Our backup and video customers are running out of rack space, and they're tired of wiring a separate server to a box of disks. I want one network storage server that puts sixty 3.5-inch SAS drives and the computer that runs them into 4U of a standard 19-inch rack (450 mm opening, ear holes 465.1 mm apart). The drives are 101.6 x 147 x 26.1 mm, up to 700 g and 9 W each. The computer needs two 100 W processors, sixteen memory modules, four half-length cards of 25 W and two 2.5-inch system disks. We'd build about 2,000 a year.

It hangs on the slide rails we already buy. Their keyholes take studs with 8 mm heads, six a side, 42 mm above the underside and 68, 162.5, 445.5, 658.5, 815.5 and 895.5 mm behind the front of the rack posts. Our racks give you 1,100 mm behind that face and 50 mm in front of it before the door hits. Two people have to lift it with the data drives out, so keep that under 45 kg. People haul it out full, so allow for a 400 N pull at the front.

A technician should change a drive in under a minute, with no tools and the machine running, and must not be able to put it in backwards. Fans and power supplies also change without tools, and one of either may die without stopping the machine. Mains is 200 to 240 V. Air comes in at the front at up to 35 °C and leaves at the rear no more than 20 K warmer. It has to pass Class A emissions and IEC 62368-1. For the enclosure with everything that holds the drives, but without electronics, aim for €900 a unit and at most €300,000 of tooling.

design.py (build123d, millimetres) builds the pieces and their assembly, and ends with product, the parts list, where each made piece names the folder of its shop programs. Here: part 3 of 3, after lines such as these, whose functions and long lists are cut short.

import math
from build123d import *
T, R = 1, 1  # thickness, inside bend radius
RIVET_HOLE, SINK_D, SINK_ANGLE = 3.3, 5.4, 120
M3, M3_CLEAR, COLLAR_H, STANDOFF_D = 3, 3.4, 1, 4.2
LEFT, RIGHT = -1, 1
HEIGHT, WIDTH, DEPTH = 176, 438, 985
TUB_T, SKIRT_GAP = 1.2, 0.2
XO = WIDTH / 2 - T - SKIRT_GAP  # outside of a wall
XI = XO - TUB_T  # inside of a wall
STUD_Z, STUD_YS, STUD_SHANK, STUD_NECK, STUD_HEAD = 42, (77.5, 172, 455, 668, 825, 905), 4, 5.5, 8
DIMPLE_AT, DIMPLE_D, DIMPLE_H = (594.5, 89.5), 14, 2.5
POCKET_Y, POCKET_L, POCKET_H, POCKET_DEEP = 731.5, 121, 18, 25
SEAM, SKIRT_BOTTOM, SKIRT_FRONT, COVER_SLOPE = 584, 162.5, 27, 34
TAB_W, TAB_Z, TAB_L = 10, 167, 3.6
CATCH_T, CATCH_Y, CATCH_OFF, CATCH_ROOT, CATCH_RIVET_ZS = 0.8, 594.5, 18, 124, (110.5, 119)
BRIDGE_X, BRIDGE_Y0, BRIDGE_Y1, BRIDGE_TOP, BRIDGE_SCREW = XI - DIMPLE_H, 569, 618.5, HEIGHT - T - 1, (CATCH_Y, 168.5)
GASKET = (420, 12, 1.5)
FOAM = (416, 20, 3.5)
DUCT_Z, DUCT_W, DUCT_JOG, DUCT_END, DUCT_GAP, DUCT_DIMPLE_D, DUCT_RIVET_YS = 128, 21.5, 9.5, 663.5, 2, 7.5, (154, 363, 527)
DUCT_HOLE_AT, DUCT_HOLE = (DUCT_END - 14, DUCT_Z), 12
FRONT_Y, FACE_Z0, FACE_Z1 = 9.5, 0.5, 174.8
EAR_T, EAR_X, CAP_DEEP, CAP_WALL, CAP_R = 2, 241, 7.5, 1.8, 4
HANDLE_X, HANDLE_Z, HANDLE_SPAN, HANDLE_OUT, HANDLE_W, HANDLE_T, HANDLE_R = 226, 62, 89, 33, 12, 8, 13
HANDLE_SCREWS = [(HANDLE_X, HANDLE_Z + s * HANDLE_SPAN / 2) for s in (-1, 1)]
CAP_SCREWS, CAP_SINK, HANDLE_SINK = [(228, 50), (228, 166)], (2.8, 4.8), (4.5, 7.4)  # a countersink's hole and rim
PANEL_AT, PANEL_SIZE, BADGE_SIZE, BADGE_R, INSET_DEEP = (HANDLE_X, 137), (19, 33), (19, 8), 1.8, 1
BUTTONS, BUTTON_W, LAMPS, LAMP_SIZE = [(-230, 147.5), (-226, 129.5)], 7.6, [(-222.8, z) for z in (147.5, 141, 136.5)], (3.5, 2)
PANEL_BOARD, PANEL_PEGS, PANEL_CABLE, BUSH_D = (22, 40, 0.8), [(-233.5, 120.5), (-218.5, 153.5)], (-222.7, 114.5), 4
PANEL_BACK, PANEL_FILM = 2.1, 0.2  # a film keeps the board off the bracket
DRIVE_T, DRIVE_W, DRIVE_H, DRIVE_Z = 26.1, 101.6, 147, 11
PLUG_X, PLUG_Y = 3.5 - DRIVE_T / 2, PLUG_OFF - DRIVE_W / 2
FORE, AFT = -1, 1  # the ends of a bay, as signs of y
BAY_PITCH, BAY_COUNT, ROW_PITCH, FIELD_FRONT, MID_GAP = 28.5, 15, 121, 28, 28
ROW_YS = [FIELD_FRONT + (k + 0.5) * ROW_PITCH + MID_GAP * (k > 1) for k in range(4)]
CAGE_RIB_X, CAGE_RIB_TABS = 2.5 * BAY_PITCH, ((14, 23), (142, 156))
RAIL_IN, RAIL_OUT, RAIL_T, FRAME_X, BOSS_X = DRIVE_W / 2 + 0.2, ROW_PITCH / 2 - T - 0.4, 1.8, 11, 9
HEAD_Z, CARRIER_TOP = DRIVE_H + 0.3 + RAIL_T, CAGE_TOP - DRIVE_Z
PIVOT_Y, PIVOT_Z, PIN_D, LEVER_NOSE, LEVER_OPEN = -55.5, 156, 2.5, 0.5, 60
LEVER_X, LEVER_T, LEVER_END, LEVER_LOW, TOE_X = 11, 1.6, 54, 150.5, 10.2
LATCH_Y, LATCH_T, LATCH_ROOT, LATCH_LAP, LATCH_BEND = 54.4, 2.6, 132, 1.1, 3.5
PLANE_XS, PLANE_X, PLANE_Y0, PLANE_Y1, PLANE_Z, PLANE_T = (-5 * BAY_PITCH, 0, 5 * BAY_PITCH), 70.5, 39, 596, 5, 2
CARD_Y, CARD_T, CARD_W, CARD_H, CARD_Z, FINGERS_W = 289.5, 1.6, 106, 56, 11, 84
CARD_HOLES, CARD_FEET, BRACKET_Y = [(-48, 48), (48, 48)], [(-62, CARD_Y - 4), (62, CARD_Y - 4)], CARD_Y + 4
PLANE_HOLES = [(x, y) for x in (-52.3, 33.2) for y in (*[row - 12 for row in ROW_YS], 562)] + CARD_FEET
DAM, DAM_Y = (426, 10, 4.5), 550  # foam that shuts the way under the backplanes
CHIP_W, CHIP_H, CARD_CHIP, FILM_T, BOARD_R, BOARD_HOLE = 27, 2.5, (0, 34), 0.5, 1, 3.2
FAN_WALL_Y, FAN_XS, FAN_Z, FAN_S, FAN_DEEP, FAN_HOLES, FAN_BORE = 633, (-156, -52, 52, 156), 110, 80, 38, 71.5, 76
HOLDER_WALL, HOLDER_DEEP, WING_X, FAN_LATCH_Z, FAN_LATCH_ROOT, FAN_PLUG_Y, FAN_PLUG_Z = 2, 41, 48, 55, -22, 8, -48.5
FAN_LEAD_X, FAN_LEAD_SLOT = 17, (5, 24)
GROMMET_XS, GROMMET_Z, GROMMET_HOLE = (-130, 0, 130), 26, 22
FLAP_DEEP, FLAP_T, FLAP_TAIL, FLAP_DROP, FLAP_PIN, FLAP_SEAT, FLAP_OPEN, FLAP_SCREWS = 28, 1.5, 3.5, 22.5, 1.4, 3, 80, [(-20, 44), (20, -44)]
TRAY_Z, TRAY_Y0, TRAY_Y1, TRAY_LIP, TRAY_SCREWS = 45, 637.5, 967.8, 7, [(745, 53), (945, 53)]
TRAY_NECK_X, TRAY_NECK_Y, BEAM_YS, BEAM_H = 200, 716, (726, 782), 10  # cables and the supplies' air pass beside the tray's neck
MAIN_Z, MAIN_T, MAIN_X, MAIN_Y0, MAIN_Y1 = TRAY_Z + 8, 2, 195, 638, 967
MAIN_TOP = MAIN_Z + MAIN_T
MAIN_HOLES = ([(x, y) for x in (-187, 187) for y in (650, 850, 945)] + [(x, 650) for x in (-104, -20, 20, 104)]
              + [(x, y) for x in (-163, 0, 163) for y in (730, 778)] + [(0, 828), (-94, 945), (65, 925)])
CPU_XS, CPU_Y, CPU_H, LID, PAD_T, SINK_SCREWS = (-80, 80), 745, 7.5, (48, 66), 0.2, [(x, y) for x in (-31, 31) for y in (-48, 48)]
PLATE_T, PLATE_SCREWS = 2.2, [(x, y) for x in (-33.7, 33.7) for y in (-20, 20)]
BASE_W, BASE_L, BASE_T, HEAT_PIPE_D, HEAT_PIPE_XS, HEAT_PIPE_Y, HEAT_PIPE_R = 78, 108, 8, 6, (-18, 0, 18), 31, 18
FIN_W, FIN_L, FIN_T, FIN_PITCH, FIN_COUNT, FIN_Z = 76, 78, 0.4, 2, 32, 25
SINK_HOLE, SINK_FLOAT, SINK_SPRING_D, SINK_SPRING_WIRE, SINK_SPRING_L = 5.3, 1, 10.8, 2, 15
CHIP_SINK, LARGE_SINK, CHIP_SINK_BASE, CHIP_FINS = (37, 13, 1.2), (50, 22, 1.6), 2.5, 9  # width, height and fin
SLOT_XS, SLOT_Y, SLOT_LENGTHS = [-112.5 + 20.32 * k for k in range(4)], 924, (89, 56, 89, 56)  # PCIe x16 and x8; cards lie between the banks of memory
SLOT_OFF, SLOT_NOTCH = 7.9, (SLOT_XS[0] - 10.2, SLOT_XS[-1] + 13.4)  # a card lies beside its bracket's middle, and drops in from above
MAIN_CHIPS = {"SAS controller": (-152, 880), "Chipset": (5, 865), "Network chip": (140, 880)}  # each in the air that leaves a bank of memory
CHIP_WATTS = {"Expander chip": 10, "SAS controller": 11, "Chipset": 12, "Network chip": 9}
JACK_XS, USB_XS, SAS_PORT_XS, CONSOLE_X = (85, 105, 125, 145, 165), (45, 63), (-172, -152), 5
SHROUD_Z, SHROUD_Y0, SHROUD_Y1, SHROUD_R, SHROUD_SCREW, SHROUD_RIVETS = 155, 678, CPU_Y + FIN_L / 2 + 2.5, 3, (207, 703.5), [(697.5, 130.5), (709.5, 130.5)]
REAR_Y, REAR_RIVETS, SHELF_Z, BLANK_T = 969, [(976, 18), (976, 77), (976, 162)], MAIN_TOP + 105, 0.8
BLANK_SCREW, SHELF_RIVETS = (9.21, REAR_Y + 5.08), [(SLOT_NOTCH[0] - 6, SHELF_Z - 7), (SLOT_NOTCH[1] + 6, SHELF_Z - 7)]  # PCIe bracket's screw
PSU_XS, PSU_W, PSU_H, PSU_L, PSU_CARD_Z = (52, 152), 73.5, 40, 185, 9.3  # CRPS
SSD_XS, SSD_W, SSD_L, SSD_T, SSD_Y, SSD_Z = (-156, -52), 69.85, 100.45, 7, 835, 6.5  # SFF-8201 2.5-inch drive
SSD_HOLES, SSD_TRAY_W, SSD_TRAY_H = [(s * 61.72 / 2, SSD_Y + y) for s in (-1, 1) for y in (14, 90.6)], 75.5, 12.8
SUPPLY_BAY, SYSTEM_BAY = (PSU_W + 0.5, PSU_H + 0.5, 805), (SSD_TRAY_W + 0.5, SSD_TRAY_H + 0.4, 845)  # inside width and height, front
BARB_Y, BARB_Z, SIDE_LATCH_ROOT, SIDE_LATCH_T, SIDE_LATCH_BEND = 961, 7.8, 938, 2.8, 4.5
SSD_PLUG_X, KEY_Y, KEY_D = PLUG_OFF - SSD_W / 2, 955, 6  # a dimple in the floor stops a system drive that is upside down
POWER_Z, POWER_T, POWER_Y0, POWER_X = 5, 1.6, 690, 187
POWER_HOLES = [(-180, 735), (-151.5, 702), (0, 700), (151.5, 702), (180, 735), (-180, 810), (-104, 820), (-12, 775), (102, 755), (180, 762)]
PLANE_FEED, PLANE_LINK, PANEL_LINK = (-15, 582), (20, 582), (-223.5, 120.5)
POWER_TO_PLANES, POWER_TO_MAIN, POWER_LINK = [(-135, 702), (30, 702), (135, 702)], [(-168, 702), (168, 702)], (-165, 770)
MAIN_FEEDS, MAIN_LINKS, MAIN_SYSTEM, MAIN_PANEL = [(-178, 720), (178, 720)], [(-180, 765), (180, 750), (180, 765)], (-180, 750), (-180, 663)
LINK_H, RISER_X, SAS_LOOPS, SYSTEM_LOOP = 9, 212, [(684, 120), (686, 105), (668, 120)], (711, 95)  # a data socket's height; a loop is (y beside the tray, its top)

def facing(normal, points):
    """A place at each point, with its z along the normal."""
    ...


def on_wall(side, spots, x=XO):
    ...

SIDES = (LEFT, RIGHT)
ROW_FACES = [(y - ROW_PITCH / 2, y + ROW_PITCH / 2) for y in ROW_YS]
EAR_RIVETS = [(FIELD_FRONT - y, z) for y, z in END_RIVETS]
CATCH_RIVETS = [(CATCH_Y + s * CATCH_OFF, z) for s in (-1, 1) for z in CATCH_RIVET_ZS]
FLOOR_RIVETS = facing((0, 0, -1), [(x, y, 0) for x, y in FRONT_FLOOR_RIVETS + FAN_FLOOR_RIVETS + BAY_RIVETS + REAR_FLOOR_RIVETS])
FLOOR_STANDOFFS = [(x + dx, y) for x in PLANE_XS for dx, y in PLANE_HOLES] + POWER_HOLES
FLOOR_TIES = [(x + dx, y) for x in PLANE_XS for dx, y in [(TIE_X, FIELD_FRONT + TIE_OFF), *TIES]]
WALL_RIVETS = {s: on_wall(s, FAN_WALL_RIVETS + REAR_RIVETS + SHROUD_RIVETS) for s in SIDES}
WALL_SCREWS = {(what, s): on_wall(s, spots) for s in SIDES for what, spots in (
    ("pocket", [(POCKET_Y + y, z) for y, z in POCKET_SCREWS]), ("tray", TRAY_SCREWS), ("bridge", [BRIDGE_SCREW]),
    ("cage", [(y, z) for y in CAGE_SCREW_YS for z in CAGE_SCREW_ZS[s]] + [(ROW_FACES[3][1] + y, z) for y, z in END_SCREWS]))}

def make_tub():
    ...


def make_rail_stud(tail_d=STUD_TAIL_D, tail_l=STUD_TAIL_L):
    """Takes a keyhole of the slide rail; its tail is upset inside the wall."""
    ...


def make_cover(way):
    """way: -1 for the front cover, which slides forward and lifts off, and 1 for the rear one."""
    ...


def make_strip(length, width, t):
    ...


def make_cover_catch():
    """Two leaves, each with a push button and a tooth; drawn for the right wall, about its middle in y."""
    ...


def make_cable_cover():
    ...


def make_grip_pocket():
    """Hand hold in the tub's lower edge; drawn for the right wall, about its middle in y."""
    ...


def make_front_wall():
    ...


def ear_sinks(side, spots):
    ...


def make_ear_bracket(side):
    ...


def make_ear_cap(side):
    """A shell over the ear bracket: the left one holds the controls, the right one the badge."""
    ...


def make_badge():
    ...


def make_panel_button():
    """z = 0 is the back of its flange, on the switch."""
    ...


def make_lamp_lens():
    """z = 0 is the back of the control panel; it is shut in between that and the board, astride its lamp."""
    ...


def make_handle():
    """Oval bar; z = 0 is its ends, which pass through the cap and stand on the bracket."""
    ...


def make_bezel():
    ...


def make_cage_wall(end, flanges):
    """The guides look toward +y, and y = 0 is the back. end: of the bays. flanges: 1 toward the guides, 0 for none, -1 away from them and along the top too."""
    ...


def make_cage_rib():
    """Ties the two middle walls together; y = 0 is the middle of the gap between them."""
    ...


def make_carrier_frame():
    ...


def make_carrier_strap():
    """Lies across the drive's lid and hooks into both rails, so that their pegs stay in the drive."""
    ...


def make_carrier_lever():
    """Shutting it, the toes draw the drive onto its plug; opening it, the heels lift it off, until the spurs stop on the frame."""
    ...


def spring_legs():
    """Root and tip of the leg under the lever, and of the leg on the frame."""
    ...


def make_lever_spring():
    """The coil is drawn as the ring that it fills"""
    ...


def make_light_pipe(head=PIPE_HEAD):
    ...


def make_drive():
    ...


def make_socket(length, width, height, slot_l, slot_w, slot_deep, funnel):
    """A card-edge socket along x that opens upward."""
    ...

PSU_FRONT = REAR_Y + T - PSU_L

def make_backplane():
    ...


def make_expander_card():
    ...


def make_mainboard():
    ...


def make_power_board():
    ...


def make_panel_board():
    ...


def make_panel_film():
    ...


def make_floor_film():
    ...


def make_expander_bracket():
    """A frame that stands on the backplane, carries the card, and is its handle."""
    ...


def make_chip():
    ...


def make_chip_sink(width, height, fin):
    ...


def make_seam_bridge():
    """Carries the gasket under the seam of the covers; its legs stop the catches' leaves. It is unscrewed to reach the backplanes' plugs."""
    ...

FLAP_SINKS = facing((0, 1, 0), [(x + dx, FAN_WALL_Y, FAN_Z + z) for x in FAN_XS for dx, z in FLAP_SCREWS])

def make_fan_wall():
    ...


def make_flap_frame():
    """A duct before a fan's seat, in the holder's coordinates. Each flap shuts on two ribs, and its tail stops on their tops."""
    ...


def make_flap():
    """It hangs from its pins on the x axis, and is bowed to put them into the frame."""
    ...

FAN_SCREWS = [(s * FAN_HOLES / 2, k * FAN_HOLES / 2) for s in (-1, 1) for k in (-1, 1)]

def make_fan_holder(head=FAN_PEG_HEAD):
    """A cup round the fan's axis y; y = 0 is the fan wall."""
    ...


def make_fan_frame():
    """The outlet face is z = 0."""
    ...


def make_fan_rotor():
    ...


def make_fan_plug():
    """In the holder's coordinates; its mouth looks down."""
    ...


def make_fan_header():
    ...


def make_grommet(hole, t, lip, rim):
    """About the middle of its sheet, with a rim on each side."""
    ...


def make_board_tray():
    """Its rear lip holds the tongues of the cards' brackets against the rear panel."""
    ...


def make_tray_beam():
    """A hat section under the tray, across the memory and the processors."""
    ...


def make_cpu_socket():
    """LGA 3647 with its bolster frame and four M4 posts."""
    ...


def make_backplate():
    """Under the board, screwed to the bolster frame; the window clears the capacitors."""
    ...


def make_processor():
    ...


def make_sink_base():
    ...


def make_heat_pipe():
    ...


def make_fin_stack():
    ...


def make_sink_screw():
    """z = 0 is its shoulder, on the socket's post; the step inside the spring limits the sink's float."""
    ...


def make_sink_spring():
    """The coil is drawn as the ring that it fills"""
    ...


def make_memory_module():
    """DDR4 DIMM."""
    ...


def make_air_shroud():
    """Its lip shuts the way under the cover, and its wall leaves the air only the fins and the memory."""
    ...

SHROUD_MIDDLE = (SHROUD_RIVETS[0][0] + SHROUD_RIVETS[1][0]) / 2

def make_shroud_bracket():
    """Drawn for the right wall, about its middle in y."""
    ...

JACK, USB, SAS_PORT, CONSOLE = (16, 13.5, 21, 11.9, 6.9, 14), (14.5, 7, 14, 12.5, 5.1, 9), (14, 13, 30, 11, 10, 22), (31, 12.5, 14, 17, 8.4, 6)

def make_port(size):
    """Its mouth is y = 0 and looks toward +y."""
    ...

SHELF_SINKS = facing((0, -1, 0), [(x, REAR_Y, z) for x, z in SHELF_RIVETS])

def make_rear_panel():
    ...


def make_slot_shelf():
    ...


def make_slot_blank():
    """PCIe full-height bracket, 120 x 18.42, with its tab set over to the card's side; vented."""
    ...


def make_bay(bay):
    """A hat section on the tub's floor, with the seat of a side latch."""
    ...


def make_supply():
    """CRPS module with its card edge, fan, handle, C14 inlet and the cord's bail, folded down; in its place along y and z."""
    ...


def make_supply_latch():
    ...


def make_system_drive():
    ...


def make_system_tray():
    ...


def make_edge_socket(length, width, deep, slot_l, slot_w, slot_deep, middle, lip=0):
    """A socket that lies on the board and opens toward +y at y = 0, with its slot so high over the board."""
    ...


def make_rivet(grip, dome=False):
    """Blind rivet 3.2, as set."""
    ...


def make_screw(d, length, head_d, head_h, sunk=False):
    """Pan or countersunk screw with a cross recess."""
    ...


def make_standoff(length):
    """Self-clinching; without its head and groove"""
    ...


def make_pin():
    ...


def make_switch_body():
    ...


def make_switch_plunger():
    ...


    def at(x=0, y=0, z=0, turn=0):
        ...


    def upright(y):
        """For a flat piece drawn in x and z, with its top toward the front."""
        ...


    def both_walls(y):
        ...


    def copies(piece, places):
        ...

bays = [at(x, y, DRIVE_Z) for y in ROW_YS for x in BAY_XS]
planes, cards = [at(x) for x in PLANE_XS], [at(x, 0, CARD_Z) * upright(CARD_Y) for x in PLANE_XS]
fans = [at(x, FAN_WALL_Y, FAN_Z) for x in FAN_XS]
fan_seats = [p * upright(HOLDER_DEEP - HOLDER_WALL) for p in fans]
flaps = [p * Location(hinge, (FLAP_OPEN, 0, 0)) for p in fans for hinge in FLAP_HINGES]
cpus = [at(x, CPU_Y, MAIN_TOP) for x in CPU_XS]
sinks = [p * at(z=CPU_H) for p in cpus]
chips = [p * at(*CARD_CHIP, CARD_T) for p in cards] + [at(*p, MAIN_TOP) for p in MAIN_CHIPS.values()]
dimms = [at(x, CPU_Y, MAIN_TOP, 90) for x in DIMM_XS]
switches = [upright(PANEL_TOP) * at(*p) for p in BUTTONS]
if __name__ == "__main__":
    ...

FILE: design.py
    pan_screws = {"plane": [at(x + dx, y, PLANE_Z + PLANE_T) for x in PLANE_XS for dx, y in PLANE_HOLES[:-2]],
                  "tie": [at(*p, DRIVE_Z) for p in FLOOR_TIES],
                  "foot": [at(x + dx, y, PLANE_Z + PLANE_T + T) for x in PLANE_XS for dx, y in CARD_FEET],
                  "power": [at(*p, POWER_Z + POWER_T) for p in POWER_HOLES], "main": [at(*p, MAIN_TOP) for p in MAIN_HOLES],
                  "card": [p * at(*hole, CARD_T) for p in cards for hole in CARD_HOLES],
                  "plate": [p * at(*hole, 2) for p in cpus for hole in PLATE_SCREWS], **{s: on_wall(s, [DIMPLE_AT], XO - DIMPLE_H) for s in SIDES},
                  "shroud": [at(s * SHROUD_SCREW[0], SHROUD_SCREW[1], SHROUD_Z + T) for s in SIDES],
                  "blank": [at(x + BLANK_SCREW[0], BLANK_SCREW[1], SHELF_Z + BLANK_T) for x in SLOT_XS]}
    flat_screws = {**WALL_SCREWS, "system": facing((0, 0, -1), [(x + dx, y, SSD_Z - 2) for x in SSD_XS for dx, y in SSD_HOLES])}
    rivets = {**WALL_RIVETS, "floor": FLOOR_RIVETS}
    short_rivets = {**{s: on_wall(s, CATCH_RIVETS) for s in SIDES}, "shelf": SHELF_SINKS}

    short_standoffs = {"floor": [at(*p) for p in FLOOR_STANDOFFS], "card": [p * at(*hole, -5) for p in cards for hole in CARD_HOLES]}
    chip, ports = make_chip(), lambda xs: [at(x, REAR_Y + T, MAIN_TOP) for x in xs]

    def every(places):
        return [p for some in places.values() for p in some]

    assembly = Compound(children=[
        at() * make_tub(),  # Tub-1
        *copies(make_rail_stud(), [p for s in SIDES for p in on_wall(s, [(y, STUD_Z) for y in STUD_YS])]),  # Rail stud
        *copies(make_grip_pocket(), both_walls(POCKET_Y)),  # Grip pocket
        at() * make_cable_cover(),  # Cable cover-1
        *copies(make_cover_catch(), both_walls(CATCH_Y)),  # Cover catch
        at() * make_cover(-1),  # Front cover-1
        at() * make_cover(1),  # Rear cover-1
        *copies(make_strip(*FOAM), [at(0, y, HEIGHT - T - FOAM[2]) for y in ROW_YS]),  # Foam strip
        at() * make_seam_bridge(),  # Seam bridge-1
        at(0, SEAM, BRIDGE_TOP) * make_strip(*GASKET),  # Seam gasket-1
        at() * make_front_wall(),  # Front wall-1
        at() * make_bezel(),  # Bezel-1
        at() * make_ear_bracket(LEFT),  # Left ear-1
        at() * make_ear_bracket(RIGHT),  # Right ear-1
        at() * make_ear_cap(LEFT),  # Left ear cap-1
        at() * make_ear_cap(RIGHT),  # Right ear cap-1
        *copies(make_handle(), [upright(CAP_DEEP) * at(s * HANDLE_X, HANDLE_Z) for s in SIDES]),  # Handle
        upright(INSET_DEEP) * at(*PANEL_AT) * make_badge(),  # Badge-1
        upright(FRONT_Y - EAR_T / 2) * at(*PANEL_CABLE) * make_grommet(BUSH_D, EAR_T, 0.3, 0.5),  # Ear bush-1
        on_wall(LEFT, [DUCT_HOLE_AT], XO - TUB_T / 2)[0] * make_grommet(DUCT_HOLE, TUB_T, 0.5, 0.5),  # Wall bush-1
        upright(CAP_DEEP) * make_panel_film(),  # Panel film-1
        upright(CAP_DEEP - PANEL_FILM) * make_panel_board(),  # Panel board-1
        *copies(make_switch_body(), switches),  # Tactile switch body
        *copies(make_switch_plunger(), switches),  # Tactile switch button
        *copies(make_panel_button(), [p * at(z=3.1) for p in switches]),  # Panel button
        *copies(make_lamp_lens(), [upright(PANEL_BACK) * at(*p) for p in LAMPS]),  # Lamp lens
        at(y=ROW_FACES[0][0]) * make_cage_wall(FORE, -1),  # End wall-1
        at(y=ROW_FACES[1][0]) * make_cage_wall(FORE, 0),  # Guide plate-1
        *copies(make_cage_wall(FORE, 1), [at(y=ROW_FACES[k][0]) for k in (2, 3)]),  # Cage wall
        *copies(make_cage_wall(AFT, 1), [at(y=ROW_FACES[k][1], turn=180) for k in (0, 1)]),  # Rear cage wall
        at(y=ROW_FACES[2][1], turn=180) * make_cage_wall(AFT, 0),  # Rear guide plate-1
        at(y=ROW_FACES[3][1], turn=180) * make_cage_wall(AFT, -1),  # Rear end wall-1
        *copies(make_cage_rib(), [at(s * CAGE_RIB_X, ROW_FACES[1][1] + MID_GAP / 2, turn=180 * (s == LEFT)) for s in SIDES]),  # Cage rib
        *copies(make_carrier_frame(), bays),  # Carrier frame
        *copies(make_carrier_strap(), bays),  # Carrier strap
        *copies(make_carrier_lever(), bays),  # Carrier lever
        *copies(make_pin(), [p * Location((-LEVER_X, PIVOT_Y, PIVOT_Z), (0, 90, 0)) for p in bays]),  # Lever pin
        *copies(make_lever_spring(), bays),  # Lever spring
        *copies(make_light_pipe(), bays),  # Light pipe
        *copies(make_drive(), bays),  # Drive
        *copies(make_floor_film(), [p * at(z=TUB_T) for p in planes]),  # Floor film
        at(0, DAM_Y, TUB_T + FILM_T) * make_strip(*DAM),  # Foam dam-1
        *copies(make_backplane(), [p * at(z=PLANE_Z) for p in planes]),  # Backplane
        *copies(make_socket(42, 5.5, 8.2, 34.3, 1.4, 5, 1.4), [p * at(PLUG_X, PLUG_Y, PLANE_Z + PLANE_T - DRIVE_Z, 90) for p in bays]),  # Drive socket
        *copies(make_socket(89, 7.4, 11, FINGERS_W + 0.3, CARD_T + 0.2, 7.6, 1.2), [p * at(0, CARD_Y - CARD_T / 2, PLANE_Z + PLANE_T) for p in planes]),  # Card socket
        *copies(make_expander_bracket(), planes),  # Expander bracket
        *copies(make_expander_card(), cards),  # Expander card
        *copies(chip, chips[:3]),  # Expander chip
        at() * make_fan_wall(),  # Fan wall-1
        *copies(make_grommet(GROMMET_HOLE, T, 2, 1.5), [upright(FAN_WALL_Y - T / 2) * at(x, GROMMET_Z) for x in GROMMET_XS]),  # Grommet
        *copies(make_flap_frame(), fans),  # Flap frame
        *copies(make_flap(), flaps),  # Flap
        *copies(make_fan_holder(), fans),  # Fan holder
        *copies(make_fan_frame(), fan_seats),  # Fan frame
        *copies(make_fan_rotor(), fan_seats),  # Fan rotor
        *copies(make_fan_plug(), fans),  # Fan plug
        at() * make_board_tray(),  # Board tray-1
        at() * make_tray_beam(),  # Tray beam-1
        at(z=MAIN_Z) * make_mainboard(),  # Mainboard-1
        *copies(make_fan_header(), [at(x, FAN_WALL_Y + FAN_PLUG_Y, MAIN_TOP) for x in FAN_XS]),  # Fan header
        chips[3] * chip,  # SAS controller-1
        chips[4] * chip,  # Chipset-1
        chips[5] * chip,  # Network chip-1
        *copies(make_chip_sink(*CHIP_SINK), [p * at(z=CHIP_H) for p in chips[:3]]),  # Chip sink
        *copies(make_chip_sink(*LARGE_SINK), [p * at(z=CHIP_H) for p in chips[3:]]),  # Large chip sink
        *copies(make_backplate(), [p * at(z=-MAIN_T - PLATE_T) for p in cpus]),  # Backplate
        *copies(make_cpu_socket(), cpus),  # Processor socket
        *copies(make_processor(), cpus),  # Processor
        *copies(make_strip(*LID, PAD_T), [p * at(z=-PAD_T) for p in sinks]),  # Thermal pad
        *copies(make_sink_base(), sinks),  # Sink base
        *copies(make_heat_pipe(), [p * at(x) for p in sinks for x in HEAT_PIPE_XS]),  # Heat pipe
        *copies(make_fin_stack(), [p * at(z=FIN_Z) for p in sinks]),  # Fin stack
        *copies(make_sink_spring(), [p * at(*hole, BASE_T) for p in sinks for hole in SINK_SCREWS]),  # Sink spring
        *copies(make_sink_screw(), [p * at(*hole, -1) for p in sinks for hole in SINK_SCREWS]),  # Sink screw
        *copies(make_socket(142, 6.5, 6.2, 133.6, 1.36, 3.8, 0.6), dimms),  # Memory socket
        *copies(make_memory_module(), [dimms[k] * at(z=2.4) for k in (3, 15)]),  # Memory module
        *copies(make_socket(SLOT_LENGTHS[0], 7.4, 11, SLOT_LENGTHS[0] - 4.7, 1.8, 7.6, 1), [at(x + SLOT_OFF, SLOT_Y - SLOT_LENGTHS[0] / 2, MAIN_TOP, 90) for x in SLOT_XS[::2]]),  # Long slot
        *copies(make_socket(SLOT_LENGTHS[1], 7.4, 11, SLOT_LENGTHS[1] - 4.7, 1.8, 7.6, 1), [at(x + SLOT_OFF, SLOT_Y - SLOT_LENGTHS[1] / 2, MAIN_TOP, 90) for x in SLOT_XS[1::2]]),  # Short slot
        *copies(make_port(JACK), ports(JACK_XS)),  # Network jack
        *copies(make_port(USB), ports(USB_XS)),  # USB port
        *copies(make_port(SAS_PORT), ports(SAS_PORT_XS)),  # SAS port
        *copies(make_port(CONSOLE), ports([CONSOLE_X])),  # Console port
        *copies(make_shroud_bracket(), both_walls(SHROUD_MIDDLE)),  # Shroud bracket
        at() * make_air_shroud(),  # Air shroud-1
        at() * make_rear_panel(),  # Rear panel-1
        at() * make_slot_shelf(),  # Slot shelf-1
        *copies(make_slot_blank(), [at(x) for x in SLOT_XS]),  # Slot blank
        *copies(make_bay(SUPPLY_BAY), [at(x) for x in PSU_XS]),  # Supply bay
        *copies(make_bay(SYSTEM_BAY), [at(x) for x in SSD_XS]),  # System bay
        at(z=POWER_Z) * make_power_board(),  # Power board-1
        *copies(make_edge_socket(70, 7, 15, 64.6, 2, 11.5, TUB_T + PSU_CARD_Z - POWER_Z - POWER_T), [at(x, PSU_FRONT, POWER_Z + POWER_T) for x in PSU_XS]),  # Supply socket
        *copies(make_edge_socket(42, 5.5, 14, 34.3, 1.4, 5.2, SSD_Z + 3.5 - POWER_Z - POWER_T, 6.5), [at(x + SSD_PLUG_X, SSD_Y + 5, POWER_Z + POWER_T) for x in SSD_XS]),  # System socket
        *copies(make_supply(), [at(x) for x in PSU_XS]),  # Power supply
        *copies(make_supply_latch(), [at(x) for x in PSU_XS]),  # Supply latch
        *copies(make_system_tray(), [at(x) for x in SSD_XS]),  # System tray
        *copies(make_system_drive(), [at(x) for x in SSD_XS]),  # System drive
        *copies(make_rivet(TUB_T + T), every(rivets)),  # Rivet
        *copies(make_rivet(2), every(short_rivets)),  # Short rivet
        *copies(make_rivet(TUB_T + 2 * T + EAR_T), [p for s in SIDES for p in on_wall(s, EAR_RIVETS)]),  # Long rivet
        *copies(make_rivet(TUB_T + T, dome=True), on_wall(LEFT, [(y, DUCT_Z) for y in DUCT_RIVET_YS], XO + T)),  # Dome rivet
        *copies(make_standoff(5), every(short_standoffs)),  # Short standoff
        *copies(make_standoff(DRIVE_Z - T), [at(*p) for p in FLOOR_TIES]),  # Tie post
        *copies(make_standoff(8), [at(*p, TRAY_Z) for p in MAIN_HOLES]),  # Long standoff
        *copies(make_screw(M3, 6, 5.6, 2.4), every(pan_screws)),  # Pan screw
        *copies(make_screw(M3, 4, SINK_D, 0.69, sunk=True), every(flat_screws)),  # Flat screw
        *copies(make_screw(M3, 8, SINK_D, 0.69, sunk=True), FLAP_SINKS),  # Flap screw
        *copies(make_screw(4, 12, HANDLE_SINK[1], 1.7, sunk=True), [p for s in SIDES for p in ear_sinks(s, HANDLE_SCREWS)]),  # Handle screw
        *copies(make_screw(2.5, 7, 4.8, 1.15, sunk=True), [p for s in SIDES for p in ear_sinks(s, CAP_SCREWS)]),  # Cap screw
        *copies(make_screw(4.8, 8, 8, 2.5), [p * q for p in fans for q in facing((0, 1, 0), [(x, HOLDER_DEEP, z) for x, z in FAN_SCREWS])]),  # Fan screw
    ])

    UP, DOWN, FRONT, REAR = [0, 0, 1], [0, 0, -1], [0, -1, 0], [0, 1, 0]
    OUTSIDE = {"left": [-1, 0, 0], "right": [1, 0, 0]}
    STEEL, PLASTIC = "galvanised steel DX51D", "PC-ABS V0"

    def n(name, count=1, first=1):
        """Names of copies."""
        return [f"{name}-{k}" for k in range(first, first + count)]

    def named(name, places):
        """Names of copies, by the keys of their places."""
        keys = [key for key, some in places.items() for _ in some]
        return {key: [f"{name}-{k + 1}" for k, own in enumerate(keys) if own == key] for key in places}

    def made(material, finish, names, **words):
        return {name: {"folder": name.lower().replace(" ", "_"), "material": material, "finish": finish, **words} for name in names.split(", ")}

    def bought(name, material, finish, grams, **words):
        return {"bought": name, "material": material, "finish": finish, "grams": grams, **words}

    def thread(d, pitch, start, end):
        return [{"male": True, "d": d, "pitch": pitch, "from": [0, 0, -start], "to": [0, 0, -end]}]

    def tapped(d, pitch, spots, z, length):
        return [{"male": False, "d": d, "pitch": pitch, "from": [*p, z], "to": [*p, z + length]} for p in spots]

    def put(names, way, travel=200):
        return {"put": names, "from": way, "travel": travel}

    def sides(names):
        """Steps for the left wall's fasteners and the right wall's."""
        return [put(names(s), [s, 0, 0], 15) for s in SIDES]

    def group(name, first, *steps):
        return {"group": name, "steps": [{"put": [first]}, *steps]}

    def pairs(some, others, how):
        """Each of some to the one of others in whose share it falls."""
        return [[a, others[k * len(others) // len(some)], how] for k, a in enumerate(some)]

    def blown(angle):
        return {f"flap {k}": angle for k in range(1, len(flaps) + 1)}

    def slide(name, on, axis, travel, place, **words):
        return {"name": name, "type": "slide", "on": on, "moves": name, "at": list(place), "axis": axis, "range": [0, travel], **words}

    pan, flat, rivet = named("Pan screw", pan_screws), named("Flat screw", flat_screws), named("Rivet", rivets)
    short_rivet, standoff = named("Short rivet", short_rivets), named("Short standoff", short_standoffs)
    BAYS = range(1, len(bays) + 1)
    WORKED = BAYS[11::BAY_COUNT]  # all sixty carriers move alike, but only one in each row is given its joints
    on_plane = [[k for k in BAYS if (k - 1) % BAY_COUNT // 5 == p] for p in range(3)]
    on_main = [*n("Fan header", 4), *[f"{name}-1" for name in MAIN_CHIPS], *n("Processor socket", 2), *n("Memory socket", 16), *n("Long slot", 2), *n("Short slot", 2),
               *n("Network jack", 5), *n("USB port", 2), *n("SAS port", 2), "Console port-1"]
    on_power, frames = n("Supply socket", 2) + n("System socket", 2), n("Carrier frame", len(bays))
    COVER_OFF, slope = 450, math.radians(COVER_SLOPE)  # a cover is free of its slots after 14, and is then carried off by hand
    pushed = {end: {f"left {end} catch": 1.8, f"right {end} catch": 1.8} for end in ("front", "rear")}
    opened = {end: {**pushed[end], f"{end} cover": COVER_OFF} for end in pushed}
    (_, upper_tip), (_, lower_tip) = spring_legs()
    PSU = "CRPS power supply 200-240 V 1600 W, 12 V out, with fuse, C14 inlet and cord bail"
    FAN = "axial fan 80 x 80 x 38, 12 V 40 W 130 CFM 900 Pa"

    bodies, joints, limbs, stops, springs, followers = {"chassis": []}, [], [], [], [], []
    for end, way in (("front", -1), ("rear", 1)):
        bodies[f"{end} cover"] = [f"{end.title()} cover-1", *n("Foam strip", 4 * (way < 0))]
        joints.append(slide(f"{end} cover", "chassis", [0, way * math.cos(slope), math.sin(slope)], COVER_OFF, (0, SEAM + way * 200, TAB_Z),
                            comes_out=True, after=pushed[end], holds_by="hand"))
        for k, (name, side) in enumerate(zip(OUTSIDE, SIDES), 1):
            y = way * side * CATCH_OFF
            limbs.append({"name": f"{name} {end} catch", "of": f"Cover catch-{k}", "box": [[XI - 2, y - 11, CATCH_ROOT], [XO + 2, y + 11, HEIGHT]],
                          "at": [side * (XI - CATCH_T), CATCH_Y + way * CATCH_OFF, CATCH_ROOT], "axis": [0, -side, 0], "range": [0, 2.1]})
    for k, wall in zip(WORKED, ["End wall-1", "Guide plate-1", *n("Cage wall", 2)]):
        bay = bays[k - 1]
        carrier, lever, latch = f"carrier {k}", f"lever {k}", f"latch {k}"
        bodies[carrier], bodies[lever] = [f"{name}-{k}" for name in ("Carrier frame", "Carrier strap", "Lever pin", "Lever spring", "Light pipe", "Drive")], [f"Carrier lever-{k}"]
        limbs.append({"name": latch, "of": f"Carrier frame-{k}", "box": [[-FRAME_X, LEVER_END - LATCH_LAP - 0.05, LATCH_ROOT + 0.1], [FRAME_X, RAIL_OUT, CARRIER_TOP + 1]],
                      "at": list(bay.position + (0, LATCH_Y + LATCH_T / 2, LATCH_ROOT)), "axis": [-1, 0, 0], "range": [0, LATCH_BEND]})
        joints += [slide(carrier, "chassis", UP, 165, bay.position, comes_out=True, after={**opened["front"], latch: LATCH_BEND, lever: LEVER_OPEN}, holds_by="hand"),
                   {"name": lever, "type": "hinge", "on": carrier, "moves": lever, "at": list(bay.position + (0, PIVOT_Y, PIVOT_Z)), "axis": [1, 0, 0], "range": [0, LEVER_OPEN],
                    "after": {**opened["front"], latch: LATCH_BEND}}]
        followers.append({"joint": carrier, "between": [f"Carrier lever-{k}", wall], "toward": -1})  # the carrier rises on the lever's heels
        stops.append({"joint": lever, "at": LEVER_OPEN, "between": [f"Carrier lever-{k}", f"Carrier frame-{k}"]})
        springs.append({"copy": f"Lever spring-{k}", "from": [carrier, list(bay.position + lower_tip)], "to": [lever, list(bay.position + upper_tip)]})
    for k, fan in enumerate(fans, 1):
        bodies[f"fan {k}"], bodies[f"rotor {k}"] = [f"Fan holder-{k}", f"Fan frame-{k}", f"Fan plug-{k}", *n("Fan screw", 4, 4 * k - 3)], [f"Fan rotor-{k}"]
        limbs.append({"name": f"fan latch {k}", "of": f"Fan holder-{k}", "box": [[FAN_LATCH_ROOT + 0.1, -2, FAN_LATCH_Z - 6], [7, 11, FAN_LATCH_Z + 8]],
                      "at": list(fan.position + (FAN_LATCH_ROOT, 1, FAN_LATCH_Z)), "axis": UP, "range": [0, 5]})
        joints += [slide(f"fan {k}", "chassis", UP, 125, fan.position, comes_out=True, after={**opened["rear"], f"fan latch {k}": 5}, holds_by="hand"),
                   {"name": f"rotor {k}", "type": "hinge", "on": f"fan {k}", "moves": f"rotor {k}", "at": list(fan.position + (0, 20, 0)), "axis": REAR}]
    for k, flap in enumerate(flaps, 1):
        bodies[f"flap {k}"] = [f"Flap-{k}"]
        joints.append({"name": f"flap {k}", "type": "hinge", "on": "chassis", "moves": f"flap {k}", "at": list(flap.position), "axis": [1, 0, 0], "range": [-FLAP_OPEN, 0], "holds_by": "load"})
    for k in (1, 2):
        bodies[f"supply {k}"], bodies[f"system drive {k}"] = [f"Power supply-{k}"], [f"System tray-{k}", f"System drive-{k}", *flat["system"][4 * k - 4:4 * k]]
        bodies[f"supply latch {k}"], edge = [f"Supply latch-{k}"], SSD_TRAY_W / 2
        limbs.append({"name": f"system latch {k}", "of": f"System tray-{k}", "box": [[edge - SIDE_LATCH_T - 0.5, SIDE_LATCH_ROOT + 0.5, 0], [edge + 2, DEPTH + 1, 15]],
                      "at": [SSD_XS[k - 1] + edge - SIDE_LATCH_T / 2, SIDE_LATCH_ROOT, BARB_Z], "axis": UP, "range": [0, SIDE_LATCH_BEND]})
        joints += [slide(f"supply {k}", "chassis", REAR, 215, (PSU_XS[k - 1], REAR_Y, BARB_Z), comes_out=True, after={f"supply latch {k}": SIDE_LATCH_BEND}),
                   slide(f"system drive {k}", "chassis", REAR, 150, (SSD_XS[k - 1], REAR_Y, BARB_Z), comes_out=True, after={f"system latch {k}": SIDE_LATCH_BEND}),
                   {"name": f"supply latch {k}", "type": "hinge", "on": f"supply {k}", "moves": f"supply latch {k}", "axis": UP, "range": [0, SIDE_LATCH_BEND],
                    "at": [PSU_XS[k - 1] + PSU_W / 2 - 0.4, SIDE_LATCH_ROOT, BARB_Z], "flexes": f"Supply latch-{k}"}]
        sink, top = f"sink {k}", sinks[k - 1] * at(z=BASE_T)
        bodies[sink] = [f"Sink base-{k}", f"Fin stack-{k}", f"Thermal pad-{k}", *n("Heat pipe", 3, 3 * k - 2)]
        joints.append(slide(sink, "chassis", UP, SINK_FLOAT, top.position))
        stops += [{"joint": sink, "at": 0, "between": [f"Thermal pad-{k}", f"Processor-{k}"]}, {"joint": sink, "at": SINK_FLOAT, "between": [f"Sink base-{k}", f"Sink screw-{4 * k}"]}]
        springs += [{"copy": copy, "from": [sink, list(top.position + (*hole, 0))], "to": ["chassis", list(top.position + (*hole, SINK_SPRING_L))]}
                    for copy, hole in zip(n("Sink spring", 4, 4 * k - 3), SINK_SCREWS)]
        button = ("power button", "mute button")[k - 1]
        bodies[button] = [f"Panel button-{k}", f"Tactile switch button-{k}"]
        joints.append(slide(button, "chassis", REAR, 0.25, switches[k - 1].position))

    def cable(d, finish, *points, body="chassis"):
        ways = [Vector(b) - Vector(a) for a, b in zip([points[0], *points[:-1]], [*points[1:], points[-1]])]
        return {"d": d, "finish": finish, "through": [[body, list(p), list(way.normalized())] for p, way in zip(points, ways)]}

    def lead(d, finish, start, end, *between):
        """From an upright plug to another; both are (x, y, the board's top)."""
        return cable(d, finish, start, (*start[:2], start[2] + 14), *between, (*end[:2], end[2] + 14), end)

    def data_lead(d, finish, end, loop, *corners):
        """From a right-angle plug along the corners, up beside the tray's neck and over into an upright plug; no bend is under four diameters."""
        x, (y, top) = math.copysign(RISER_X, end[0]), loop
        way = FilletPolyline(*corners, (x, y, GROMMET_Z + 4), (x, y, top), (*end, top), (*end, MAIN_TOP), radius=4 * d + 1).wire().order_edges()
        stations = [(edge, u) for edge in way for u in ((0, 0.5) if edge.geom_type == GeomType.CIRCLE else (0,))] + [(way[-1], 1)]
        return {"d": d, "finish": finish, "through": [["chassis", list(edge @ u), list(edge % u)] for edge, u in stations]}

    def past_tray(side, y):
        """Up beside the tray's neck."""
        return [(side * (TRAY_NECK_X + 8), y, z) for z in (TRAY_Z - 15, TRAY_Z - 4, MAIN_TOP + 2, MAIN_TOP + 12)]

    plane_top, power_top, duct_x = PLANE_Z + PLANE_T, POWER_Z + POWER_T, 0.7 - XO - DUCT_GAP
    cables = [data_lead(4, "red rubber", MAIN_SYSTEM, SYSTEM_LOOP, *[(POWER_LINK[0], POWER_LINK[1] - dy, power_top + LINK_H) for dy in (0, 15)])]
    for way, finish in ((-1, "yellow rubber"), (1, "black rubber")):
        off, thin = 2.75 * way, 0.7 * way
        for x, grommet, (u, v) in zip(PLANE_XS, GROMMET_XS, POWER_TO_PLANES):
            cables.append(lead(4.5, finish, (u, v + off, power_top), (x + PLANE_FEED[0], PLANE_FEED[1] + off, plane_top),
                               *[(grommet + off, FAN_WALL_Y + dy, GROMMET_Z - 3) for dy in (10, -10)]))
        for side, (u, v), (x, y) in zip(SIDES, POWER_TO_MAIN, MAIN_FEEDS):
            cables.append(lead(4.5, finish, (u, v + off, power_top), (x, y + off, MAIN_TOP), *past_tray(side, v + off)))
        cables.append(cable(1.2, finish, (PANEL_LINK[0] + thin, CAP_DEEP - 2, PANEL_LINK[1] - 2), *[(PANEL_CABLE[0] + thin, y, PANEL_CABLE[1]) for y in (CAP_DEEP - 1.8, CAP_DEEP - 0.5, FRONT_Y + 0.5, FRONT_Y + 2)],
                            (duct_x, 20, DUCT_Z + 3 + thin), *[(duct_x, y, DUCT_Z + 8 + thin) for y in (50, 90, *DUCT_RIVET_YS, DUCT_END - 35)],
                            (duct_x, DUCT_END - 17, DUCT_Z + 2 + thin), (3 - XI, DUCT_END - 13, DUCT_Z - 2 + thin), (8 - XI, MAIN_PANEL[1] + thin, MAIN_TOP + 12),
                            (MAIN_PANEL[0] - 10, MAIN_PANEL[1] + thin, MAIN_TOP + 2), (MAIN_PANEL[0] - 2, MAIN_PANEL[1] + thin, MAIN_TOP + 1)))
        for k, x in enumerate(FAN_XS, 1):
            u, y, low = x + FAN_LEAD_X + 0.85 * way, FAN_WALL_Y + FAN_PLUG_Y, FAN_Z - FAN_S / 2
            cables.append(cable(1.6, finish, (u, y + 12, low + 0.5), (u, y + 12, low - 5), (x + 7, y + 10, low - 7 + way), (x + 2, y + 4, low - 7 + way), body=f"fan {k}"))
    for x, grommet, end, loop in zip(PLANE_XS, GROMMET_XS, MAIN_LINKS, SAS_LOOPS):  # SAS
        cables.append(data_lead(6, "blue rubber", end, loop, *[(x + PLANE_LINK[0], PLANE_LINK[1] + dy, plane_top + LINK_H) for dy in (0, 18)],
                                *[(grommet, y, GROMMET_Z + 4.5) for y in (FAN_WALL_Y - 17, loop[0])]))

    order = [  # all rivets are set before the boards go in; what must come out for service is screwed
        {"put": ["Tub-1"]}, put(standoff["floor"] + n("Tie post", len(FLOOR_TIES)), DOWN, 15), put(n("Rail stud", 6), OUTSIDE["left"], 10), put(n("Rail stud", 6, 7), OUTSIDE["right"], 10),
        *[group(f"flaps {k}", f"Flap frame-{k}", put(n("Flap", 3, 3 * k - 2), REAR, 40)) for k in range(1, 5)],
        group("fan wall", "Fan wall-1", put([f"@flaps {k}" for k in range(1, 5)], FRONT, 30), put(n("Flap screw", 8), REAR, 15), put(n("Grommet", 3), REAR, 20)), put(["@fan wall"], UP),
        *[{"put": [f"Cover catch-{k}"], "path": [[-5 * s, 0, 0], [0, -20, 0], [0, 0, 120]]} for k, s in enumerate(SIDES, 1)],
        *[{"put": [f"Grip pocket-{k}"], "path": [[-5 * s, 0, 0], [0, 0, 200]]} for k, s in enumerate(SIDES, 1)],
        put(n("Supply bay", 2) + n("System bay", 2) + n("Shroud bracket", 2) + ["End wall-1"], UP),
        group("rear", "Rear panel-1", put(["Slot shelf-1"], REAR, 30), put(short_rivet["shelf"], FRONT, 10)), put(["@rear"], REAR, 30),
        put(["Front wall-1"], FRONT, 30),
        group("left ear", "Left ear cap-1", put(n("Lamp lens", 3) + n("Panel button", 2), REAR, 15),
              group("panel", "Panel board-1", *[put([f"Tactile switch body-{k}", f"Tactile switch button-{k}"], FRONT, 10) for k in (1, 2)], put(["Panel film-1"], REAR, 10)), put(["@panel"], REAR, 15),
              put(["Left ear-1"], REAR, 30), put(["Ear bush-1"], REAR, 30), put(n("Cap screw", 2), REAR, 30), put(["Handle-1"], FRONT, 20), put(n("Handle screw", 2), REAR, 30)),
        group("right ear", "Right ear cap-1", put(["Badge-1"], FRONT, 10), put(["Right ear-1"], REAR, 30), put(n("Cap screw", 2, 3), REAR, 30),
              put(["Handle-2"], FRONT, 20), put(n("Handle screw", 2, 3), REAR, 30)),
        put(["@left ear"], FRONT, 30), put(["@right ear"], FRONT, 30),
        put(rivet["floor"], DOWN, 10), *sides(lambda s: rivet[s] + short_rivet[s] + flat["pocket", s] + n("Long rivet", 2, 2 + s)),
        put(["Wall bush-1"], OUTSIDE["left"], 10), put(["Cable cover-1"], OUTSIDE["left"], 40), put(n("Dome rivet", 3), OUTSIDE["left"], 40), put(["Bezel-1"], FRONT, 60),
        put(n("Floor film", 3), UP), put(["Foam dam-1"], UP),
        *[step for p, ks in enumerate(on_plane, 1) for step in (
            group(f"backplane {p}", f"Backplane-{p}", put([f"Drive socket-{k}" for k in ks] + [f"Card socket-{p}"], UP, 20)), put([f"@backplane {p}"], UP))],
        put(pan["plane"], UP),
        group("wall 1", "Rear cage wall-1", put(["Guide plate-1"], REAR, 20)), group("wall 2", "Rear cage wall-2", put(n("Cage rib", 2), REAR, 20), put(["Cage wall-1"], REAR, 20)),
        group("wall 3", "Cage wall-2", put(["Rear guide plate-1"], FRONT, 20)),
        put(["@wall 1", "@wall 2", "@wall 3", "Rear end wall-1"], UP), *sides(lambda s: flat["cage", s]), put(pan["tie"], UP),
        group("power", "Power board-1", put(on_power, UP, 20)), put(["@power"], UP), put(pan["power"], UP),
        group("tray", "Board tray-1", put(n("Long standoff", len(MAIN_HOLES)), DOWN, 15), put(["Tray beam-1"], DOWN, 15)), put(["@tray"], UP), *sides(lambda s: flat["tray", s]),
        *[step for p in (1, 2, 3) for step in (
            group(f"expander {p}", f"Expander bracket-{p}", put(standoff["card"][2 * p - 2:2 * p], REAR, 10),
                  group(f"card {p}", f"Expander card-{p}", put([f"Expander chip-{p}"], FRONT, 10), put([f"Chip sink-{p}"], FRONT, 10)),
                  put([f"@card {p}"], FRONT, 30), put(pan["card"][2 * p - 2:2 * p], FRONT, 30)),
            put([f"@expander {p}"], UP))],
        put(pan["foot"], UP),
        group("bridge", "Seam bridge-1", put(["Seam gasket-1"], UP, 10)), put(["@bridge"], UP), *sides(lambda s: flat["bridge", s] + pan[s]),
        group("main", "Mainboard-1", put(on_main, UP, 30), put(n("Large chip sink", 3), UP, 30), put(n("Backplate", 2), DOWN, 10), put(pan["plate"], UP, 30)),
        {"put": ["@main"], "path": [[0, -1.2, 0], [0, 0, 200]]}, put(pan["main"], UP),
        put(n("Processor", 2) + n("Memory module", 2), UP),
        *[step for k in (1, 2) for step in (
            group(f"sink {k}", f"Sink base-{k}", put(n("Heat pipe", 3, 3 * k - 2), UP, 20), put([f"Fin stack-{k}"], UP, 80), put([f"Thermal pad-{k}"], DOWN, 10)), put([f"@sink {k}"], UP))],
        put(n("Sink spring", 8), UP), put(n("Sink screw", 8), UP), put(["Air shroud-1"], UP), put(n("Slot blank", 4), UP), put(pan["shroud"] + pan["blank"], UP),
        *[step for k in range(1, 5) for step in (
            group(f"fan {k}", f"Fan plug-{k}", put([f"Fan holder-{k}"], FRONT, 50), put([f"Fan frame-{k}", f"Fan rotor-{k}"], FRONT, 50), put(n("Fan screw", 4, 4 * k - 3), REAR, 15)),
            put([f"@fan {k}"], UP))],
        *[put([f"Power supply-{k}", f"Supply latch-{k}"], REAR, 215) for k in (1, 2)],
        *[step for k in (1, 2) for step in (
            group(f"system {k}", f"System tray-{k}", put([f"System drive-{k}"], UP, 15), put(flat["system"][4 * k - 4:4 * k], DOWN, 10)), put([f"@system {k}"], REAR, 160))],
        *[group(f"carrier {k}", f"Carrier frame-{k}", put([f"Light pipe-{k}"], OUTSIDE["right"], 15), put([f"Lever spring-{k}"], OUTSIDE["right"], 15),
                put([f"Carrier lever-{k}"], UP, 20), put([f"Lever pin-{k}"], OUTSIDE["right"], 25), put([f"Drive-{k}"], OUTSIDE["right"], 30),
                put([f"Carrier strap-{k}"], OUTSIDE["right"], 10)) for k in BAYS],
        put([f"@carrier {k}" for k in BAYS], UP),  # each goes in with its lever open, which is then shut
        group("front cover", "Front cover-1", put(n("Foam strip", 4), DOWN, 20)),
        *[put([cover], joint["axis"], 40) for cover, joint in zip(("@front cover", "Rear cover-1"), joints)]]

    product = {
        "name": "60-bay 4U rackmount storage server", "yearly": 2000,
        "pieces": {
            **made(STEEL, "zinc steel", "Tub, Front cover, Rear cover, Cage wall, Guide plate, End wall, Fan wall, Board tray, Rear panel, Grip pocket, Cable cover, "
                   "Rear cage wall, Rear guide plate, Rear end wall, Cage rib, Seam bridge, Tray beam, Left ear, Right ear, Expander bracket, Shroud bracket, Slot shelf, Slot blank, Supply bay, System bay"),
            **made("stainless steel 304", "stainless steel", "Cover catch, Carrier strap", flexible=True), **made("cold-heading steel C10C", "zinc steel", "Rail stud", set=True),
            **made(PLASTIC, "#1c1d1f plastic", "Bezel, Left ear cap, Right ear cap, Carrier frame, Carrier lever, System tray, Flap frame"), **made(PLASTIC, "#1c1d1f plastic", "Fan holder", set=True),
            **made(PLASTIC, "#1c1d1f plastic", "Flap", flexible=True), **made(PLASTIC, "grey plastic", "Panel button"), **made("PC", "clear", "Light pipe", set=True), **made("PC", "clear", "Lamp lens"),
            **made("PC V0", "black plastic", "Badge, Panel film, Floor film, Air shroud"),
            **made(STEEL, "black paint", "Front wall"), **made("mild steel S235", "black paint", "Handle"), **made("foam", "black foam", "Foam strip, Foam dam"),
            **made("spring steel", "spring steel", "Lever spring", flexible=True), **made("spring steel", "spring steel", "Sink spring"),
            **made("aluminium 6063-T6", "nickel", "Sink base"), **made("aluminium 1050-H14", "nickel", "Fin stack"), **made("aluminium 6063-T6", "black anodised", "Chip sink, Large chip sink"),
            **made("FR4", "green", "Backplane, Expander card, Mainboard, Power board, Panel board"),
            "Drive": bought("3.5-inch SAS hard drive 12 V 9 W", "aluminium", "aluminium", 700, prop=True),
            "System drive": bought("2.5-inch SATA SSD 480 GB 3 W", "aluminium", "dark grey paint", 60, threads=tapped(M3, 0.5, SSD_HOLES, SSD_Z, 4.5)),
            "Power supply": bought(PSU, "steel", "zinc steel", 1000), "Supply latch": bought(PSU, "spring steel", "green plastic", 3, flexible=True),
            "Fan frame": bought(FAN, "pbt, glass-filled", "black plastic", 120), "Fan rotor": bought(FAN, "pbt, glass-filled", "dark grey plastic", 80),
            "Fan plug": bought("blind-mate fan plug 4-pin", "PA6 V0", "white plastic", 2), "Fan header": bought("blind-mate fan header 4-pin", "PA6 V0", "white plastic", 1),
            "Processor": bought("10-core processor LGA 3647, 100 W", "copper", "nickel", 110),
            "Processor socket": bought("LGA 3647 socket with bolster plate", "steel", "stainless steel", 200, threads=tapped(4, 0.7, SINK_SCREWS, 0.5, CPU_H - 1.5)),
            "Backplate": bought("LGA 3647 backplate with insulator", "steel", "zinc steel", 120, threads=tapped(M3, 0.5, PLATE_SCREWS, 0, PLATE_T)),
            "Thermal pad": bought("phase-change thermal pad 48 x 66 x 0.2, 8 W/mK", "silicone", "grey rubber", 1.7),
            "Seam gasket": bought("conductive fabric-over-foam EMI gasket 12 x 1.5 x 420", "foam", "nickel", 1),
            "Heat pipe": bought("heat pipe 6 x 215", "copper", "copper", 24),
            "Memory module": bought("DDR4 RDIMM 32 GB 5 W", "FR4", "green", 20),
            **{name: bought(f"{name.lower()} BGA 27 x 27, {watts} W", "FR4", "nickel", 6) for name, watts in CHIP_WATTS.items()},

            **{name: bought(what, "PA6-GF30 V0", "black plastic", grams) for name, what, grams in (
                ("Drive socket", "SAS socket SFF-8482 29-pin, upright, with board locks", 3), ("Card socket", "card-edge socket 164-pin", 9), ("Memory socket", "DDR4 DIMM socket 288-pin", 9),
                ("Long slot", "PCIe x16 socket", 9), ("Short slot", "PCIe x8 socket", 6), ("Supply socket", "CRPS card-edge socket 2 x 25, right-angle", 14),
                ("System socket", "SATA socket 22-pin, right-angle", 3))},
            **{name: bought(what, "brass", "nickel", grams) for name, what, grams in (
                ("Network jack", "shielded RJ45 jack with panel fingers", 6), ("USB port", "USB 3 type A socket", 2), ("SAS port", "mini-SAS HD external socket", 8), ("Console port", "D-sub 9 socket", 7))},
            "Tactile switch body": bought("tactile switch 6 x 6 x 3.1, surface mount, 1.6 N", "pa6", "black plastic", 0.2),
            "Tactile switch button": bought("tactile switch 6 x 6 x 3.1, surface mount, 1.6 N", "pom", "grey plastic", 0.02),
            "Grommet": bought("split rubber grommet 18 x 22", "rubber", "black rubber", 2),
            "Ear bush": bought("split nylon snap bush 3 x 4", "PA6", "black plastic", 0.1), "Wall bush": bought("nylon snap bush 11 x 12", "PA6", "black plastic", 0.2),
            **{name: bought(f"steel blind rivet 3.2 x {size}", "steel", "zinc steel", 0.5, set=True) for name, size in (
                ("Rivet", "6, countersunk"), ("Short rivet", "5, countersunk"), ("Long rivet", "9, countersunk"), ("Dome rivet", "6, dome"))},
            "Short standoff": {"bought": "STANDOFF M3x5"}, "Long standoff": {"bought": "STANDOFF M3x8"}, "Tie post": {"bought": "STANDOFF M3x10"}, "Pan screw": {"bought": "ISO7045 M3x6"},
            "Lever pin": bought("centre-grooved (knurled) pin ISO 8742 2.5 x 22", "steel", "zinc steel", 0.8),
            "Flat screw": bought("low-head countersunk screw M3 x 4", "steel", "zinc steel", 0.3, threads=thread(3, 0.5, 0.7, 4)),
            "Flap screw": bought("low-head countersunk thread-forming screw 3 x 8", "steel", "zinc steel", 0.4, threads=thread(3, -1.3, 1, 8)),
            "Handle screw": bought("low-head countersunk screw M4 x 12", "steel", "zinc steel", 1.2, threads=thread(4, 0.7, 1.75, 12)),
            "Cap screw": bought("countersunk thread-forming screw 2.5 x 7", "steel", "zinc steel", 0.3, threads=thread(2.5, -1.1, 1.2, 7)),
            "Fan screw": bought("self-tapping fan screw 4.8 x 8", "steel", "zinc steel", 1.3, threads=thread(4.8, -1.6, 0, 8)),
            "Sink screw": bought("stepped shoulder screw 5 x 24, M4", "steel", "zinc steel", 4, threads=thread(4, 0.7, 0, 5))},
        "bodies": bodies, "joints": joints, "limbs": limbs, "stops": stops, "followers": followers, "springs": springs, "cables": cables, "order": order,
        "joins": [
            *pairs(n("Rail stud", 12), ["Tub-1"], "stake"), *pairs(n("Light pipe", len(bays)), frames, "stake"), *pairs(n("Fan holder", 4), n("Fan plug", 4), "stake"),
            *pairs(standoff["floor"] + n("Tie post", len(FLOOR_TIES)), ["Tub-1"], "press"), *pairs(n("Long standoff", len(MAIN_HOLES)), ["Board tray-1"], "press"),  # clinched
            *pairs(standoff["card"], n("Expander bracket", 3), "press"),  # clinched
            *pairs(n("Lever pin", len(bays)), frames, "press"),
            *pairs(["Guide plate-1", "Rear guide plate-1", "Tray beam-1"], ["Rear cage wall-1", "Cage wall-2", "Board tray-1"], "weld"),  # the welds are spot welds
            *[[rib, wall, "weld"] for rib in n("Cage rib", 2) for wall in ("Rear cage wall-2", "Cage wall-1")],
            ["Bezel-1", "Front wall-1", "snap"], ["Ear bush-1", "Left ear-1", "snap"], ["Wall bush-1", "Tub-1", "snap"],
            *pairs(n("Grommet", 3), ["Fan wall-1"], "snap"), *pairs(n("Carrier strap", len(bays)), frames, "snap"),
            *pairs(n("Drive", len(bays)), frames, "snap"),  # the rails are sprung apart by hand until their pegs face the drive's side holes
            *[[f"Carrier lever-{k}", f"Carrier frame-{k}", "snap"] for k in BAYS if k not in WORKED],  # hinged on its pin, and held shut by the latch
            ["Badge-1", "Right ear cap-1", "glue"], ["Panel film-1", "Panel board-1", "glue"], *pairs(n("Foam strip", 4), ["Front cover-1"], "glue"),
            *pairs(n("Floor film", 3), ["Tub-1"], "glue"), *pairs(n("Floor film", 3), ["Foam dam-1"], "glue"), ["Seam gasket-1", "Seam bridge-1", "glue"],
            *pairs(n("Chip sink", 3) + n("Large chip sink", 3), n("Expander chip", 3) + [f"{name}-1" for name in MAIN_CHIPS], "glue"), *pairs(n("Thermal pad", 2), n("Sink base", 2), "glue"),
            *[[f"Drive socket-{k}", f"Backplane-{p}", "solder"] for p, ks in enumerate(on_plane, 1) for k in ks], *pairs(n("Card socket", 3), n("Backplane", 3), "solder"),
            *pairs(n("Expander chip", 3), n("Expander card", 3), "solder"), *pairs(on_main, ["Mainboard-1"], "solder"), *pairs(on_power, ["Power board-1"], "solder"),
            *pairs(n("Tactile switch body", 2), ["Panel board-1"], "solder"), *pairs(n("Heat pipe", 6), n("Sink base", 2), "solder"), *pairs(n("Heat pipe", 6), n("Fin stack", 2), "solder"),
            *pairs(n("Processor", 2), n("Processor socket", 2), "rests"),  # the sink's springs clamp it onto the contacts
            *pairs(n("Memory module", 2), ["Memory socket-4", "Memory socket-16"], "press")],  # the socket's contacts and end latches hold it
        "show": [{"move": {"power button": 0.25, **blown(-FLAP_OPEN)}, "seconds": 0.3}, {"move": {"power button": 0}, "light": True, "seconds": 0.3},
                 {"move": {**pushed["front"], **pushed["rear"]}, "seconds": 0.3}, {"move": {"front cover": COVER_OFF, "rear cover": COVER_OFF}, "seconds": 1.5},
                 {"move": {**{f"rotor {k}": 1440 for k in range(1, 5)}, **blown(0)}, "seconds": 1, "steady": True},
                 {"move": {"latch 57": LATCH_BEND}, "seconds": 0.3}, {"move": {"lever 57": LEVER_OPEN}, "seconds": 0.8}, {"move": {"carrier 57": 130}, "seconds": 1.5}],
        "spec": {"size": [482, 1020, 176], "grams": 37900, "volts": 230, "watts": 1025, "air": {"in": FRONT, "watts": 1025, "rise": 15},
                 "mates": [["Left ear-1", "rack 19 4U"], ["Carrier frame-57", "drive 3.5 bay"], ["System tray-1", "drive 2.5 bay"], ["Supply bay-1", "CRPS bay"], ["Fan holder-1", "fan 80 seat"],
                           ["Network jack-1", "RJ45 jack"], ["Slot blank-1", "PCIe bracket"]],
                 "swap": {"pull": UP, "grip": "Carrier lever-57", "release": "latch 57", "tools": False}},
    }
